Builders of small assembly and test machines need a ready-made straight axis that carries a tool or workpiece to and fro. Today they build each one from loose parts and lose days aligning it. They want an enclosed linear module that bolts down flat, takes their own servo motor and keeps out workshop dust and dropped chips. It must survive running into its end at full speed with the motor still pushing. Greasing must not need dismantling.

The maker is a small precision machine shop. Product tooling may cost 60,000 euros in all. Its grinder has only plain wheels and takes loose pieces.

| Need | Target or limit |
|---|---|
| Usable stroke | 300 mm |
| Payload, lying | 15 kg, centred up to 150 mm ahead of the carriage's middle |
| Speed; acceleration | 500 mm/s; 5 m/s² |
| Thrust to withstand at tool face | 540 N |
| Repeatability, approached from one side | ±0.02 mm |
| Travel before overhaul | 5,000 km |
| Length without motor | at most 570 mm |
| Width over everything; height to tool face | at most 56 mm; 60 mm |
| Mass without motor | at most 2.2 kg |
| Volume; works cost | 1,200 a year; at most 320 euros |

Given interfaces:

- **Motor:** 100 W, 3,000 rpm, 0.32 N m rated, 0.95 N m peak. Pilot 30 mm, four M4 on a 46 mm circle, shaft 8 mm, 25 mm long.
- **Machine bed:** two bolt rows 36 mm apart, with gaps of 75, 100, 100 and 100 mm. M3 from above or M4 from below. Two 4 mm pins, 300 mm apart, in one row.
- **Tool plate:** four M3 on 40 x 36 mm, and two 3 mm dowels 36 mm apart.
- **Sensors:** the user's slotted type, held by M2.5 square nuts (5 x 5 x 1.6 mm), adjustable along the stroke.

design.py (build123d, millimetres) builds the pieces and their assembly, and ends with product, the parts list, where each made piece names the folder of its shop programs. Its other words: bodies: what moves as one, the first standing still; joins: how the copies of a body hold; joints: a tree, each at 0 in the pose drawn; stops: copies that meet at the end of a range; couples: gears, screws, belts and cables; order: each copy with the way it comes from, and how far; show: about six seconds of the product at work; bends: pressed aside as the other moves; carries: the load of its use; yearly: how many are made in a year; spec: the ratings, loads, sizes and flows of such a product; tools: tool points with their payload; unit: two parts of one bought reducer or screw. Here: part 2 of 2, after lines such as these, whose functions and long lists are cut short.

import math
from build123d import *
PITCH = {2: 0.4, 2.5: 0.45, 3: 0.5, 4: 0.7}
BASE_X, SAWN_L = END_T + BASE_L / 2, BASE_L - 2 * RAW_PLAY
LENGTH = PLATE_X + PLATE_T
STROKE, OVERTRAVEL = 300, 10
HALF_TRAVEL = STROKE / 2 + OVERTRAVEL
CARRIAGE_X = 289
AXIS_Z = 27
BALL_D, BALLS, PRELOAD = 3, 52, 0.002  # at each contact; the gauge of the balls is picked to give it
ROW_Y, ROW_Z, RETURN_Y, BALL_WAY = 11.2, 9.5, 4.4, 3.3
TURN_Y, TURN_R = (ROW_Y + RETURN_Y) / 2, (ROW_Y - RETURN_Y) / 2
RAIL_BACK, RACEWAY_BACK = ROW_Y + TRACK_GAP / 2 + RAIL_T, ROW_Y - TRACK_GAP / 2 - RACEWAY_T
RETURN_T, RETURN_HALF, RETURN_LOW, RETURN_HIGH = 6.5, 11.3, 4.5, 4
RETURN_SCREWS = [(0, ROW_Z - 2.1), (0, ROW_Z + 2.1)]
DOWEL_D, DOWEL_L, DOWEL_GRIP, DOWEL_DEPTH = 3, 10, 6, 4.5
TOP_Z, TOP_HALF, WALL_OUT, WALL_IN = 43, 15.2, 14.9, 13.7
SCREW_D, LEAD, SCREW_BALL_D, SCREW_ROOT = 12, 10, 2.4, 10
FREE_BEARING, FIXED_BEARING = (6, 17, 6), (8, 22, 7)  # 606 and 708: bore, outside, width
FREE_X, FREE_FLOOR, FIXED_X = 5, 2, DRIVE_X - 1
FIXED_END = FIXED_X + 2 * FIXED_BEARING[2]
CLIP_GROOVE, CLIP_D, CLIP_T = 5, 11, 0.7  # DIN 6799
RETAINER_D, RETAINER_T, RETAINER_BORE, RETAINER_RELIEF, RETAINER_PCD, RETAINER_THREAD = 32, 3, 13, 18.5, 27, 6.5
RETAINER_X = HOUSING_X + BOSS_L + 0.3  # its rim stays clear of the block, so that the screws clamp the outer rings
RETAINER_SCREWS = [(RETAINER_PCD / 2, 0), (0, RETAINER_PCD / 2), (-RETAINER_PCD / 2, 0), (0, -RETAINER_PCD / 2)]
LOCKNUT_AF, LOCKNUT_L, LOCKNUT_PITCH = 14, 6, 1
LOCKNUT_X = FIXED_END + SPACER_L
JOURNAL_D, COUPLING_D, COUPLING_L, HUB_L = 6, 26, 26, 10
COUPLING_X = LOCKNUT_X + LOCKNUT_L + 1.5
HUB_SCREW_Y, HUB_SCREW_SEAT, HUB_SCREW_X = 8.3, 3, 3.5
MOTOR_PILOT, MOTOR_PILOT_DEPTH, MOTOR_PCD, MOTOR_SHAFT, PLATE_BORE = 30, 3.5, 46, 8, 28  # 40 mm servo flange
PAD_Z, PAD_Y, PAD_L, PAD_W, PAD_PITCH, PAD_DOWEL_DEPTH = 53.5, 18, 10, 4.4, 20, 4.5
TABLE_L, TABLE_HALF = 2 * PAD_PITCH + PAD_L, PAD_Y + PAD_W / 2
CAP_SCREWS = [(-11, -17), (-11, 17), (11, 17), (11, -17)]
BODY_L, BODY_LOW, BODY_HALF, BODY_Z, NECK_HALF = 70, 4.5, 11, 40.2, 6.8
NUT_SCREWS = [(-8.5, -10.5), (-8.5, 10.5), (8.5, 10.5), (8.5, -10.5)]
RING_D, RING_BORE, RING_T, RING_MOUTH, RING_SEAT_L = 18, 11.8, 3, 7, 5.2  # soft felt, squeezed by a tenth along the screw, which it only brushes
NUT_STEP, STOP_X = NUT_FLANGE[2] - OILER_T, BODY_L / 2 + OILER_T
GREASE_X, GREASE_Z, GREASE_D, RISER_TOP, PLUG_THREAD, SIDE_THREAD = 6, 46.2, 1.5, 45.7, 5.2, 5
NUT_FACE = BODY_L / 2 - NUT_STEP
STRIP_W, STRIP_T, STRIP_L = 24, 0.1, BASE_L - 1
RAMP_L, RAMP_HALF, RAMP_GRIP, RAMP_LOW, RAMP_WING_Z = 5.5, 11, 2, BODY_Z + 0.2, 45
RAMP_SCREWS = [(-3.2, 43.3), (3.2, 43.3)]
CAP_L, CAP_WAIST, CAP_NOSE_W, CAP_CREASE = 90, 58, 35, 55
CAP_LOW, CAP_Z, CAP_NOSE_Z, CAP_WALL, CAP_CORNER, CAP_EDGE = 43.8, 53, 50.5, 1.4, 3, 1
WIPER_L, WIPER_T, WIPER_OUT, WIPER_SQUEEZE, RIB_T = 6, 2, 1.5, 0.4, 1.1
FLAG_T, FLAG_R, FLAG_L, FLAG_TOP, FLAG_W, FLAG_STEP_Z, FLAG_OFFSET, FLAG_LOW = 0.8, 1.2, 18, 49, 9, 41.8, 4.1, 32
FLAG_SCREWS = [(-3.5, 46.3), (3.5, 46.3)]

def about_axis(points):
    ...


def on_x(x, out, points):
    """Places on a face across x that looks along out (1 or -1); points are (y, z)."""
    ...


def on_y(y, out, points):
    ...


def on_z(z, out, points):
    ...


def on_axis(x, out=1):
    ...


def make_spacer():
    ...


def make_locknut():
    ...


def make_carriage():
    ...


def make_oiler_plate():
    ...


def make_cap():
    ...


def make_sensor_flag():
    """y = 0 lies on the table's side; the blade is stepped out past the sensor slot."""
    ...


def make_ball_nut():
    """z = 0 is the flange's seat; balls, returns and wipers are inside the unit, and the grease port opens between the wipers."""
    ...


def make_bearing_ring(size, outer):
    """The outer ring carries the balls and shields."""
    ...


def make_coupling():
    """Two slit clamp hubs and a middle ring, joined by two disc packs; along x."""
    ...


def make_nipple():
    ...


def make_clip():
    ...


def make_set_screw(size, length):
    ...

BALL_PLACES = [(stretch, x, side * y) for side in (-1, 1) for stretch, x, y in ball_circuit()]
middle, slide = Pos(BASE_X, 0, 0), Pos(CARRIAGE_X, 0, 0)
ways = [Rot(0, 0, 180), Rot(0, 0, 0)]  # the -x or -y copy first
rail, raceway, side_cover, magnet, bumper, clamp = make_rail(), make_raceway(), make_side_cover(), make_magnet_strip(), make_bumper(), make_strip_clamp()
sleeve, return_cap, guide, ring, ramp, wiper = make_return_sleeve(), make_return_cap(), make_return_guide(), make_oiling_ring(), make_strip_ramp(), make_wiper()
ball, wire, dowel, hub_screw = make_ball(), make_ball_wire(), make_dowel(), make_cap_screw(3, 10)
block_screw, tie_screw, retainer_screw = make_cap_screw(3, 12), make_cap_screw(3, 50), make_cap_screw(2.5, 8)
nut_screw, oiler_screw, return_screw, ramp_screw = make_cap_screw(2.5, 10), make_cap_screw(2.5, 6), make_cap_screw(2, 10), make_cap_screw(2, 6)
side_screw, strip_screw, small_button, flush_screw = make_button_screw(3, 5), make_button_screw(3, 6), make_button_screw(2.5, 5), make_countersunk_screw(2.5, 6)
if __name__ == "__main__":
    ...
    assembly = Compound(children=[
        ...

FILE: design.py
        *[place * retainer_screw for place in on_x(RETAINER_X + RETAINER_T, 1, about_axis(RETAINER_SCREWS))],  # Retainer screw
        on_axis(FIXED_END) * make_spacer(),  # Spacer-1
        on_axis(LOCKNUT_X) * make_locknut(),  # Locknut-1
        Pos(LOCKNUT_X + LOCKNUT_L / 2, 0, AXIS_Z + LOCKNUT_AF / 2) * make_set_screw(3, 3),  # Set screw-1
        on_axis(FREE_X) * make_bearing_ring(FREE_BEARING, False),  # Floating bearing inner ring-1
        on_axis(FREE_X) * make_bearing_ring(FREE_BEARING, True),  # Floating bearing outer ring-1
        on_axis(FREE_X - CLIP_T) * make_clip(),  # Clip-1
        Pos(COUPLING_X, 0, AXIS_Z) * make_coupling(),  # Coupling-1
        *[Pos(COUPLING_X + x, HUB_SCREW_Y, AXIS_Z + HUB_SCREW_SEAT) * hub_screw for x in (HUB_SCREW_X, COUPLING_L - HUB_SCREW_X)],  # Hub screw
        slide * make_carriage(),  # Carriage-1
        *[slide * way * Location((0, RACEWAY_BACK, ROW_Z), (-90, 0, 0)) * raceway for way in ways],  # Raceway
        *[slide * Pos(0, side * RETURN_Y, ROW_Z) * sleeve for side in (-1, 1)],  # Return sleeve
        *[slide * way * Pos(BODY_L / 2, 0, ROW_Z) * return_cap for way in ways],  # Return cap
        *[slide * way * Pos(BODY_L / 2, side * TURN_Y, ROW_Z) * guide for way in ways for side in (-1, 1)],  # Return guide
        *[slide * way * place * return_screw for way in ways for place in on_x(BODY_L / 2 + RETURN_T, 1, RETURN_SCREWS)],  # Return screw
        *[slide * Pos(x, y, ROW_Z) * ball for _, x, y in BALL_PLACES],  # Ball
        *[slide * way * Pos(0, 0, ROW_Z) * wire for way in ways],  # Ball wire
        slide * on_axis(NUT_FACE) * make_ball_nut(),  # Ball nut-1
        *[slide * place * nut_screw for place in on_x(STOP_X, 1, about_axis(NUT_SCREWS))],  # Flange screw
        *[slide * on_axis(RING_SEAT_L * (1 - k / 2) - BODY_L / 2, -1) * way * ring for k, way in enumerate(ways)],  # Oiling ring
        slide * on_axis(-BODY_L / 2, -1) * make_oiler_plate(),  # Oiler plate-1
        *[slide * place * oiler_screw for place in on_x(-STOP_X, -1, about_axis(NUT_SCREWS))],  # Oiler screw
        slide * on_y(TABLE_HALF, 1, [(GREASE_X, GREASE_Z)])[0] * make_nipple(),  # Grease nipple-1
        slide * on_z(BODY_LOW, -1, [(GREASE_X, 0)])[0] * make_set_screw(4, 4),  # Grease plug-1
        *[slide * way * Pos(TABLE_L / 2, 0, 0) * ramp for way in ways],  # Strip ramp
        *[slide * way * place * ramp_screw for way in ways for place in on_x(TABLE_L / 2 + RAMP_GRIP, 1, RAMP_SCREWS)],  # Ramp screw
        slide * make_cap(),  # Cap-1
        *[slide * place * flush_screw for place in on_z(CAP_Z, 1, CAP_SCREWS)],  # Cap screw
        *[slide * way * Pos(CAP_L / 2 + WIPER_OUT - WIPER_L / 2, 0, TOP_Z + STRIP_T) * wiper for way in ways],  # Wiper
        slide * Pos(0, -TABLE_HALF, 0) * make_sensor_flag(),  # Sensor flag-1
        *[slide * place * small_button for place in on_y(-TABLE_HALF - FLAG_T, -1, FLAG_SCREWS)],  # Flag screw
    ])


def copies(name, first, last=None):
    """copies("Pin", 3) are Pin-1 to Pin-3; copies("Pin", 3, 4) are Pin-3 and Pin-4."""
    return [f"{name}-{k}" for k in (range(first, last + 1) if last else range(1, first + 1))]


def balls(stretch, end=0, side=0):
    return [f"Ball-{k}" for k, (where, x, y) in enumerate(BALL_PLACES, 1) if where == stretch and x * end >= 0 and y * side >= 0]


def put(names, way, travel):
    return {"put": [names] if isinstance(names, str) else names, "from": way, "travel": travel}


def made(folder, material, finish, **more):
    return {"folder": folder, "material": material, "finish": finish, **more}


def filled_cap(number, end):
    """A return cap with its balls and inner guides, built aside."""
    inward = [-end, 0, 0]
    return {"group": f"turn {number}", "steps": [
        {"put": [f"Return cap-{number}"]},
        *(put(name, inward, 8) for name in balls("turn", end)[::-end]),
        put(copies("Return guide", 2 * number - 1, 2 * number), inward, 8)]}


FREE_END, DRIVE_END, NEAR, FAR, ABOVE, BELOW = [-1, 0, 0], [1, 0, 0], [0, -1, 0], [0, 1, 0], [0, 0, 1], [0, 0, -1]
TRAVEL = [BASE_X - CARRIAGE_X - HALF_TRAVEL, BASE_X - CARRIAGE_X + HALF_TRAVEL]
PAYLOAD_KG = 15  # lying, up to 150 ahead of the carriage's middle or 42 beside it; at 5 m/s2 the end balls then bear 100 N and 2100 MPa, and last 10,000 km
THRUST, TORQUE = 540, 0.95  # peaks of the user's 100 W servo, three times its rating; 3000 rpm give 500 mm/s
BALL_SCREW = "rolled ball screw 12 x 10 C7 with wipers and grease port; compact flanged nut and ends made to drawing"
FIXED_PAIR, FLOATING = "angular contact ball bearing 708 8x22x7, paired back to back", "ball bearing 606-2Z 6x17x6"
GREY = "#b8bcbe anodised aluminium"
PROFILE, BILLET, ACETAL, TURNED = "aluminium 6063-T6", "aluminium 6061-T6", "acetal (POM)", "free-cutting steel 11SMnPb30"

# A bare axis: servo, sensors and the bolts that hold it down are the user's, so it has no drive, cable or board of its own.
product = {
    "name": "Enclosed ball screw linear module, 300 mm stroke",
    "yearly": 1200,
    "pieces": {
        "Base": made("base", PROFILE, "aluminium"),
        "Rail": made("rail", "bearing steel 100Cr6", "steel"),
        "Side cover": made("side_cover", PROFILE, "aluminium"),
        "End block": made("end_block", BILLET, GREY),
        "Bearing block": made("bearing_block", BILLET, GREY),
        "Coupling housing": made("coupling_housing", PROFILE, "aluminium"),
        "Housing cover": made("housing_cover", PROFILE, "#f6f7f6 paint"),
        "Motor plate": made("motor_plate", BILLET, GREY),
        "Retainer": made("retainer", TURNED, "blackened steel"),
        "Spacer": made("spacer", TURNED, "blackened steel"),
        "Locknut": made("locknut", TURNED, "blackened steel"),
        "Bumper": made("bumper", "TPU", "black rubber"),
        "Dust strip": made("dust_strip", "stainless spring steel 301", "#565a5c steel", flexible=True),
        "Strip clamp": made("strip_clamp", "stainless steel 304", "#565a5c steel"),
        "Carriage": made("carriage", BILLET, "aluminium"),
        "Raceway": made("raceway", "bearing steel 100Cr6", "steel"),
        "Return sleeve": made("return_sleeve", ACETAL, "white plastic"),
        "Return cap": made("return_cap", ACETAL, "black plastic"),
        "Return guide": made("return_guide", ACETAL, "black plastic"),
        "Ball wire": made("ball_wire", "stainless spring steel 301", "stainless steel", flexible=True),
        "Oiling ring": made("oiling_ring", "felt", "#a08a55 felt"),
        "Oiler plate": made("oiler_plate", "stainless spring steel 301", "stainless steel"),
        "Strip ramp": made("strip_ramp", ACETAL, "white plastic"),
        "Cap": made("cap", "ABS", "#f6f7f6 plastic"),
        "Wiper": made("wiper", "felt", "#a08a55 felt"),
        "Sensor flag": made("sensor_flag", "steel C45", "blackened steel"),
        "Ball screw": {"bought": BALL_SCREW, "material": "steel", "finish": "steel", "grams": 375,
                       "threads": [{"male": True, "d": FIXED_BEARING[0], "pitch": LOCKNUT_PITCH, "from": [0, 0, LOCKNUT_X - 2], "to": [0, 0, COUPLING_X - 1]}]},
        "Ball nut": {"bought": BALL_SCREW, "material": "steel", "finish": "steel", "grams": 80},
        "Fixed bearing inner ring": {"bought": FIXED_PAIR, "material": "steel", "finish": "steel", "grams": 4},
        "Fixed bearing outer ring": {"bought": FIXED_PAIR, "material": "steel", "finish": "steel", "grams": 8},
        "Floating bearing inner ring": {"bought": FLOATING, "material": "steel", "finish": "steel", "grams": 2},
        "Floating bearing outer ring": {"bought": FLOATING, "material": "steel", "finish": "steel", "grams": 4},
        "Coupling": {"bought": "double disc clamp coupling 26 x 26, bores 6 and 8, 1.5 N m rated, 3 N m peak", "material": "aluminium", "finish": "aluminium", "grams": 28,
                     "threads": [{"male": False, "d": 3, "pitch": PITCH[3], "from": [x, HUB_SCREW_Y, -0.5], "to": [x, HUB_SCREW_Y, -8.5]} for x in (HUB_SCREW_X, COUPLING_L - HUB_SCREW_X)]},
        "Magnet strip": {"bought": "self-adhesive bonded ferrite magnet strip 2.8 x 1", "material": "ferrite", "finish": "black plastic", "grams": 4.5},
        "Grease nipple": {"bought": "grease nipple M3", "material": "brass", "finish": "brass", "grams": 0.6,
                          "threads": [{"male": True, "d": 3, "pitch": PITCH[3], "from": [0, 0, 0], "to": [0, 0, -4]}]},
        "Ball": {"bought": "bearing ball 3 mm ISO 3290 G10, in gauges from -10 to +10 um, 2 um apart", "material": "bearing steel 100Cr6", "finish": "chrome", "grams": 0.11},
        "Clip": {"bought": "DIN6799 5"},
        "Dowel": {"bought": f"ISO2338 {DOWEL_D}x{DOWEL_L}"},
        "Block screw": {"bought": "ISO4762 M3x12"},
        "Tie screw": {"bought": "ISO4762 M3x50"},
        "Retainer screw": {"bought": "ISO4762 M2.5x8"},
        "Flange screw": {"bought": "ISO4762 M2.5x10"},
        "Oiler screw": {"bought": "ISO4762 M2.5x6"},
        "Return screw": {"bought": "ISO4762 M2x10"},
        "Ramp screw": {"bought": "ISO4762 M2x6"},
        "Hub screw": {"bought": "ISO4762 M3x10"},
        "Side screw": {"bought": "ISO7380 M3x5", "finish": "stainless steel"},
        "Strip screw": {"bought": "ISO7380 M3x6", "finish": "stainless steel"},
        "Flag screw": {"bought": "ISO7380 M2.5x5", "finish": "blackened steel"},
        "Cap screw": {"bought": "ISO10642 M2.5x6", "finish": "stainless steel"},
        "Cover screw": {"bought": "ISO7380 M2.5x5", "finish": "stainless steel"},
        "Set screw": {"bought": "ISO4026 M3x3", "finish": "brass"},  # solid brass, which spares the journal's thread
        "Grease plug": {"bought": "ISO4026 M4x4"},
    },
    "bodies": {
        "frame": ["Base-1"],
        "screw": ["Ball screw-1", *copies("Fixed bearing inner ring", 2), "Floating bearing inner ring-1", "Clip-1", "Spacer-1", "Locknut-1", "Set screw-1",
                  "Coupling-1", *copies("Hub screw", 2)],
        "carriage": ["Carriage-1", *copies("Raceway", 2), *copies("Return sleeve", 2), *copies("Return cap", 2), *copies("Return guide", 4), *copies("Return screw", 4),
                     *copies("Ball", 2 * BALLS),  # they roll round their circuits
                     *copies("Ball wire", 2), "Ball nut-1", *copies("Flange screw", 4), *copies("Oiling ring", 2), "Oiler plate-1", *copies("Oiler screw", 4),
                     "Grease nipple-1", "Grease plug-1", *copies("Strip ramp", 2), *copies("Ramp screw", 4), "Cap-1", *copies("Cap screw", 4), *copies("Wiper", 2),
                     "Sensor flag-1", *copies("Flag screw", 2)],
    },
    "joins": [
        *([name, "Base-1", "press"] for name in copies("Dowel", 4)),
        *([name, "Base-1", "press"] for name in copies("Rail", 2)),  # gripped on two flanks, and shut in by balls and blocks
        *([name, "Carriage-1", "press"] for name in copies("Raceway", 2)),  # gripped on two flanks, and shut in by balls and return caps
        *([f"Magnet strip-{k}", f"Side cover-{k}", "glue"] for k in (1, 2)),  # they also pull the dust strip down, without touching it
        *([name, "Cap-1", "glue"] for name in copies("Wiper", 2)),
        *([name, cap, "snap"] for name in copies("Ball wire", 2) for cap in copies("Return cap", 2)),
        ["Bumper-1", "End block-1", "snap"],
        ["Bumper-2", "Bearing block-1", "snap"],
        ["Coupling-1", "Ball screw-1", "clamp"],
        ["Grease plug-1", "Carriage-1", "glue"],  # screwed in with thread sealant
    ],
    "joints": [
        {"name": "travel", "type": "slide", "on": "frame", "moves": "carriage", "at": [CARRIAGE_X, 0, ROW_Z], "axis": [1, 0, 0], "range": TRAVEL},
        {"name": "input", "type": "hinge", "on": "frame", "moves": "screw", "at": [FIXED_X + FIXED_BEARING[2], 0, AXIS_Z], "axis": [1, 0, 0]},
    ],
    "couples": [{"follows": "input", "drive": "travel", "ratio": -360 / LEAD, "between": ["Ball screw-1", "Ball nut-1"], "unit": True}],
    "stops": [
        {"joint": "travel", "at": TRAVEL[0], "between": ["Oiler plate-1", "Bumper-1"]},
        {"joint": "travel", "at": TRAVEL[1], "between": ["Ball nut-1", "Bumper-2"]},
    ],
    "bends": [["Dust strip-1", name] for name in [*copies("Strip ramp", 2), "Carriage-1", *copies("Wiper", 2), "Cap-1"]],
    "tools": [{"on": "Carriage-1", "at": [CARRIAGE_X, 0, PAD_Z], "payload_kg": PAYLOAD_KG}],
    "carries": [{"on": ["Carriage-1"], "newtons": PAYLOAD_KG * 10}],
    # Screws go in with medium thread locker, those through plastics with a dry locking patch; neither is listed as a join
    "order": [
        {"put": ["Base-1"]},
        put(copies("Dowel", 2), FREE_END, 15),
        put(copies("Dowel", 3, 4), DRIVE_END, 15),
        # A wedge bar between the rails presses both home; then both arches are ground in one set-up, with the base bolted down by its feet and clocked from its dowels
        {"put": ["Rail-1"], "path": [[0, 6, 0], [0, 0, 20]]},
        {"put": ["Rail-2"], "path": [[0, -6, 0], [0, 0, 20]]},
        filled_cap(1, -1),
        filled_cap(2, 1),
        {"group": "carriage", "steps": [
            {"put": ["Carriage-1"]},
            put("Raceway-1", NEAR, 15),
            put("Raceway-2", FAR, 15),  # both are then ground in one set-up; base and carriage are measured over their arches, which picks the gauge of the balls
            put(copies("Return sleeve", 2), DRIVE_END, BODY_L + 5),
            put("Grease plug-1", BELOW, 8),
            put("@turn 1", FREE_END, 10),
            put(copies("Return screw", 2), FREE_END, 15),
            *(put(name, DRIVE_END, BODY_L + 5) for name in balls("return")),
            put("@turn 2", DRIVE_END, 10),
            put(copies("Return screw", 3, 4), DRIVE_END, 15),
            put("Strip ramp-1", FREE_END, 25),
            put("Strip ramp-2", DRIVE_END, 25),
            put(copies("Ramp screw", 2), FREE_END, 25),
            put(copies("Ramp screw", 3, 4), DRIVE_END, 25),
            *(put(balls("loaded", side=side)[k::2], [0, side, 0], 15) for side in (-1, 1) for k in (0, 1)),  # laid in grease
            put("Ball wire-1", NEAR, 20),
            put("Ball wire-2", FAR, 20)]},
        put("@carriage", DRIVE_END, 220),
        put(["Ball screw-1", "Ball nut-1"], DRIVE_END, 460),
        put(copies("Flange screw", 4), DRIVE_END, 170),
        put("Oiling ring-1", FREE_END, 270),
        put("Oiling ring-2", FREE_END, 270),
        put("Oiler plate-1", FREE_END, 270),
        put(copies("Oiler screw", 4), FREE_END, 270),
        {"group": "drive block", "steps": [{"put": ["Bearing block-1"]}, put("Bumper-2", FREE_END, 10)]},
        put("@drive block", DRIVE_END, 65),
        put(["Fixed bearing inner ring-1", "Fixed bearing outer ring-1"], DRIVE_END, 45),
        put(["Fixed bearing inner ring-2", "Fixed bearing outer ring-2"], DRIVE_END, 45),
        put("Retainer-1", DRIVE_END, 30),
        put(copies("Retainer screw", 4), DRIVE_END, 30),
        put("Spacer-1", DRIVE_END, 30),
        put("Locknut-1", DRIVE_END, 30),
        put("Set screw-1", ABOVE, 20),
        put(copies("Block screw", 5, 8), DRIVE_END, 45),
        put("Bumper-1", FREE_END, 35),  # it hangs on the screw, and is snapped home once the end block is on
        put(["Floating bearing inner ring-1", "Floating bearing outer ring-1"], FREE_END, 15),
        put("Clip-1", NEAR, 30),
        put("End block-1", FREE_END, 25),
        put(copies("Block screw", 4), FREE_END, 20),
        put("Coupling-1", DRIVE_END, 15),
        put(copies("Hub screw", 2), ABOVE, 25),
        put("Coupling housing-1", DRIVE_END, 50),
        put("Motor plate-1", DRIVE_END, 10),
        put(copies("Tie screw", 4), DRIVE_END, 60),
        put("Housing cover-1", ABOVE, 55),
        put("Cover screw-1", NEAR, 10),
        put("Cover screw-2", FAR, 10),
        *({"group": f"side {k}", "steps": [{"put": [f"Side cover-{k}"]}, put(f"Magnet strip-{k}", ABOVE, 5)]} for k in (1, 2)),
        put("@side 1", NEAR, 20),
        put("@side 2", FAR, 20),
        put(copies("Side screw", 2), NEAR, 15),
        put(copies("Side screw", 3, 4), FAR, 15),
        put("Dust strip-1", ABOVE, 15),
        put(copies("Strip clamp", 2), ABOVE, 15),
        put(copies("Strip screw", 4), ABOVE, 20),
        put("Grease nipple-1", FAR, 10),
        {"group": "cap", "steps": [{"put": ["Cap-1"]}, put(copies("Wiper", 2), BELOW, 5)]},
        put("@cap", ABOVE, 15),
        put(copies("Cap screw", 4), ABOVE, 10),
        put("Sensor flag-1", NEAR, 10),
        put(copies("Flag screw", 2), NEAR, 10),
    ],
    "show": [
        {"move": {"travel": TRAVEL[1] - OVERTRAVEL}, "seconds": 1},
        {"move": {"travel": TRAVEL[0] + OVERTRAVEL}, "seconds": 2},
        {"move": {"travel": TRAVEL[1] - OVERTRAVEL}, "seconds": 2},
        {"move": {"travel": 0}, "seconds": 1},
    ],
    "spec": {
        "size": [LENGTH, None, PAD_Z],
        "grams": 1900,
        "mates": [["Motor plate-1", f"PCD {MOTOR_PCD}"]],
        "loads": [{"on": "Carriage-1", "newtons": THRUST, "way": [1, 0, 0]}, {"joint": "input", "newton_metres": TORQUE}],
    },
}
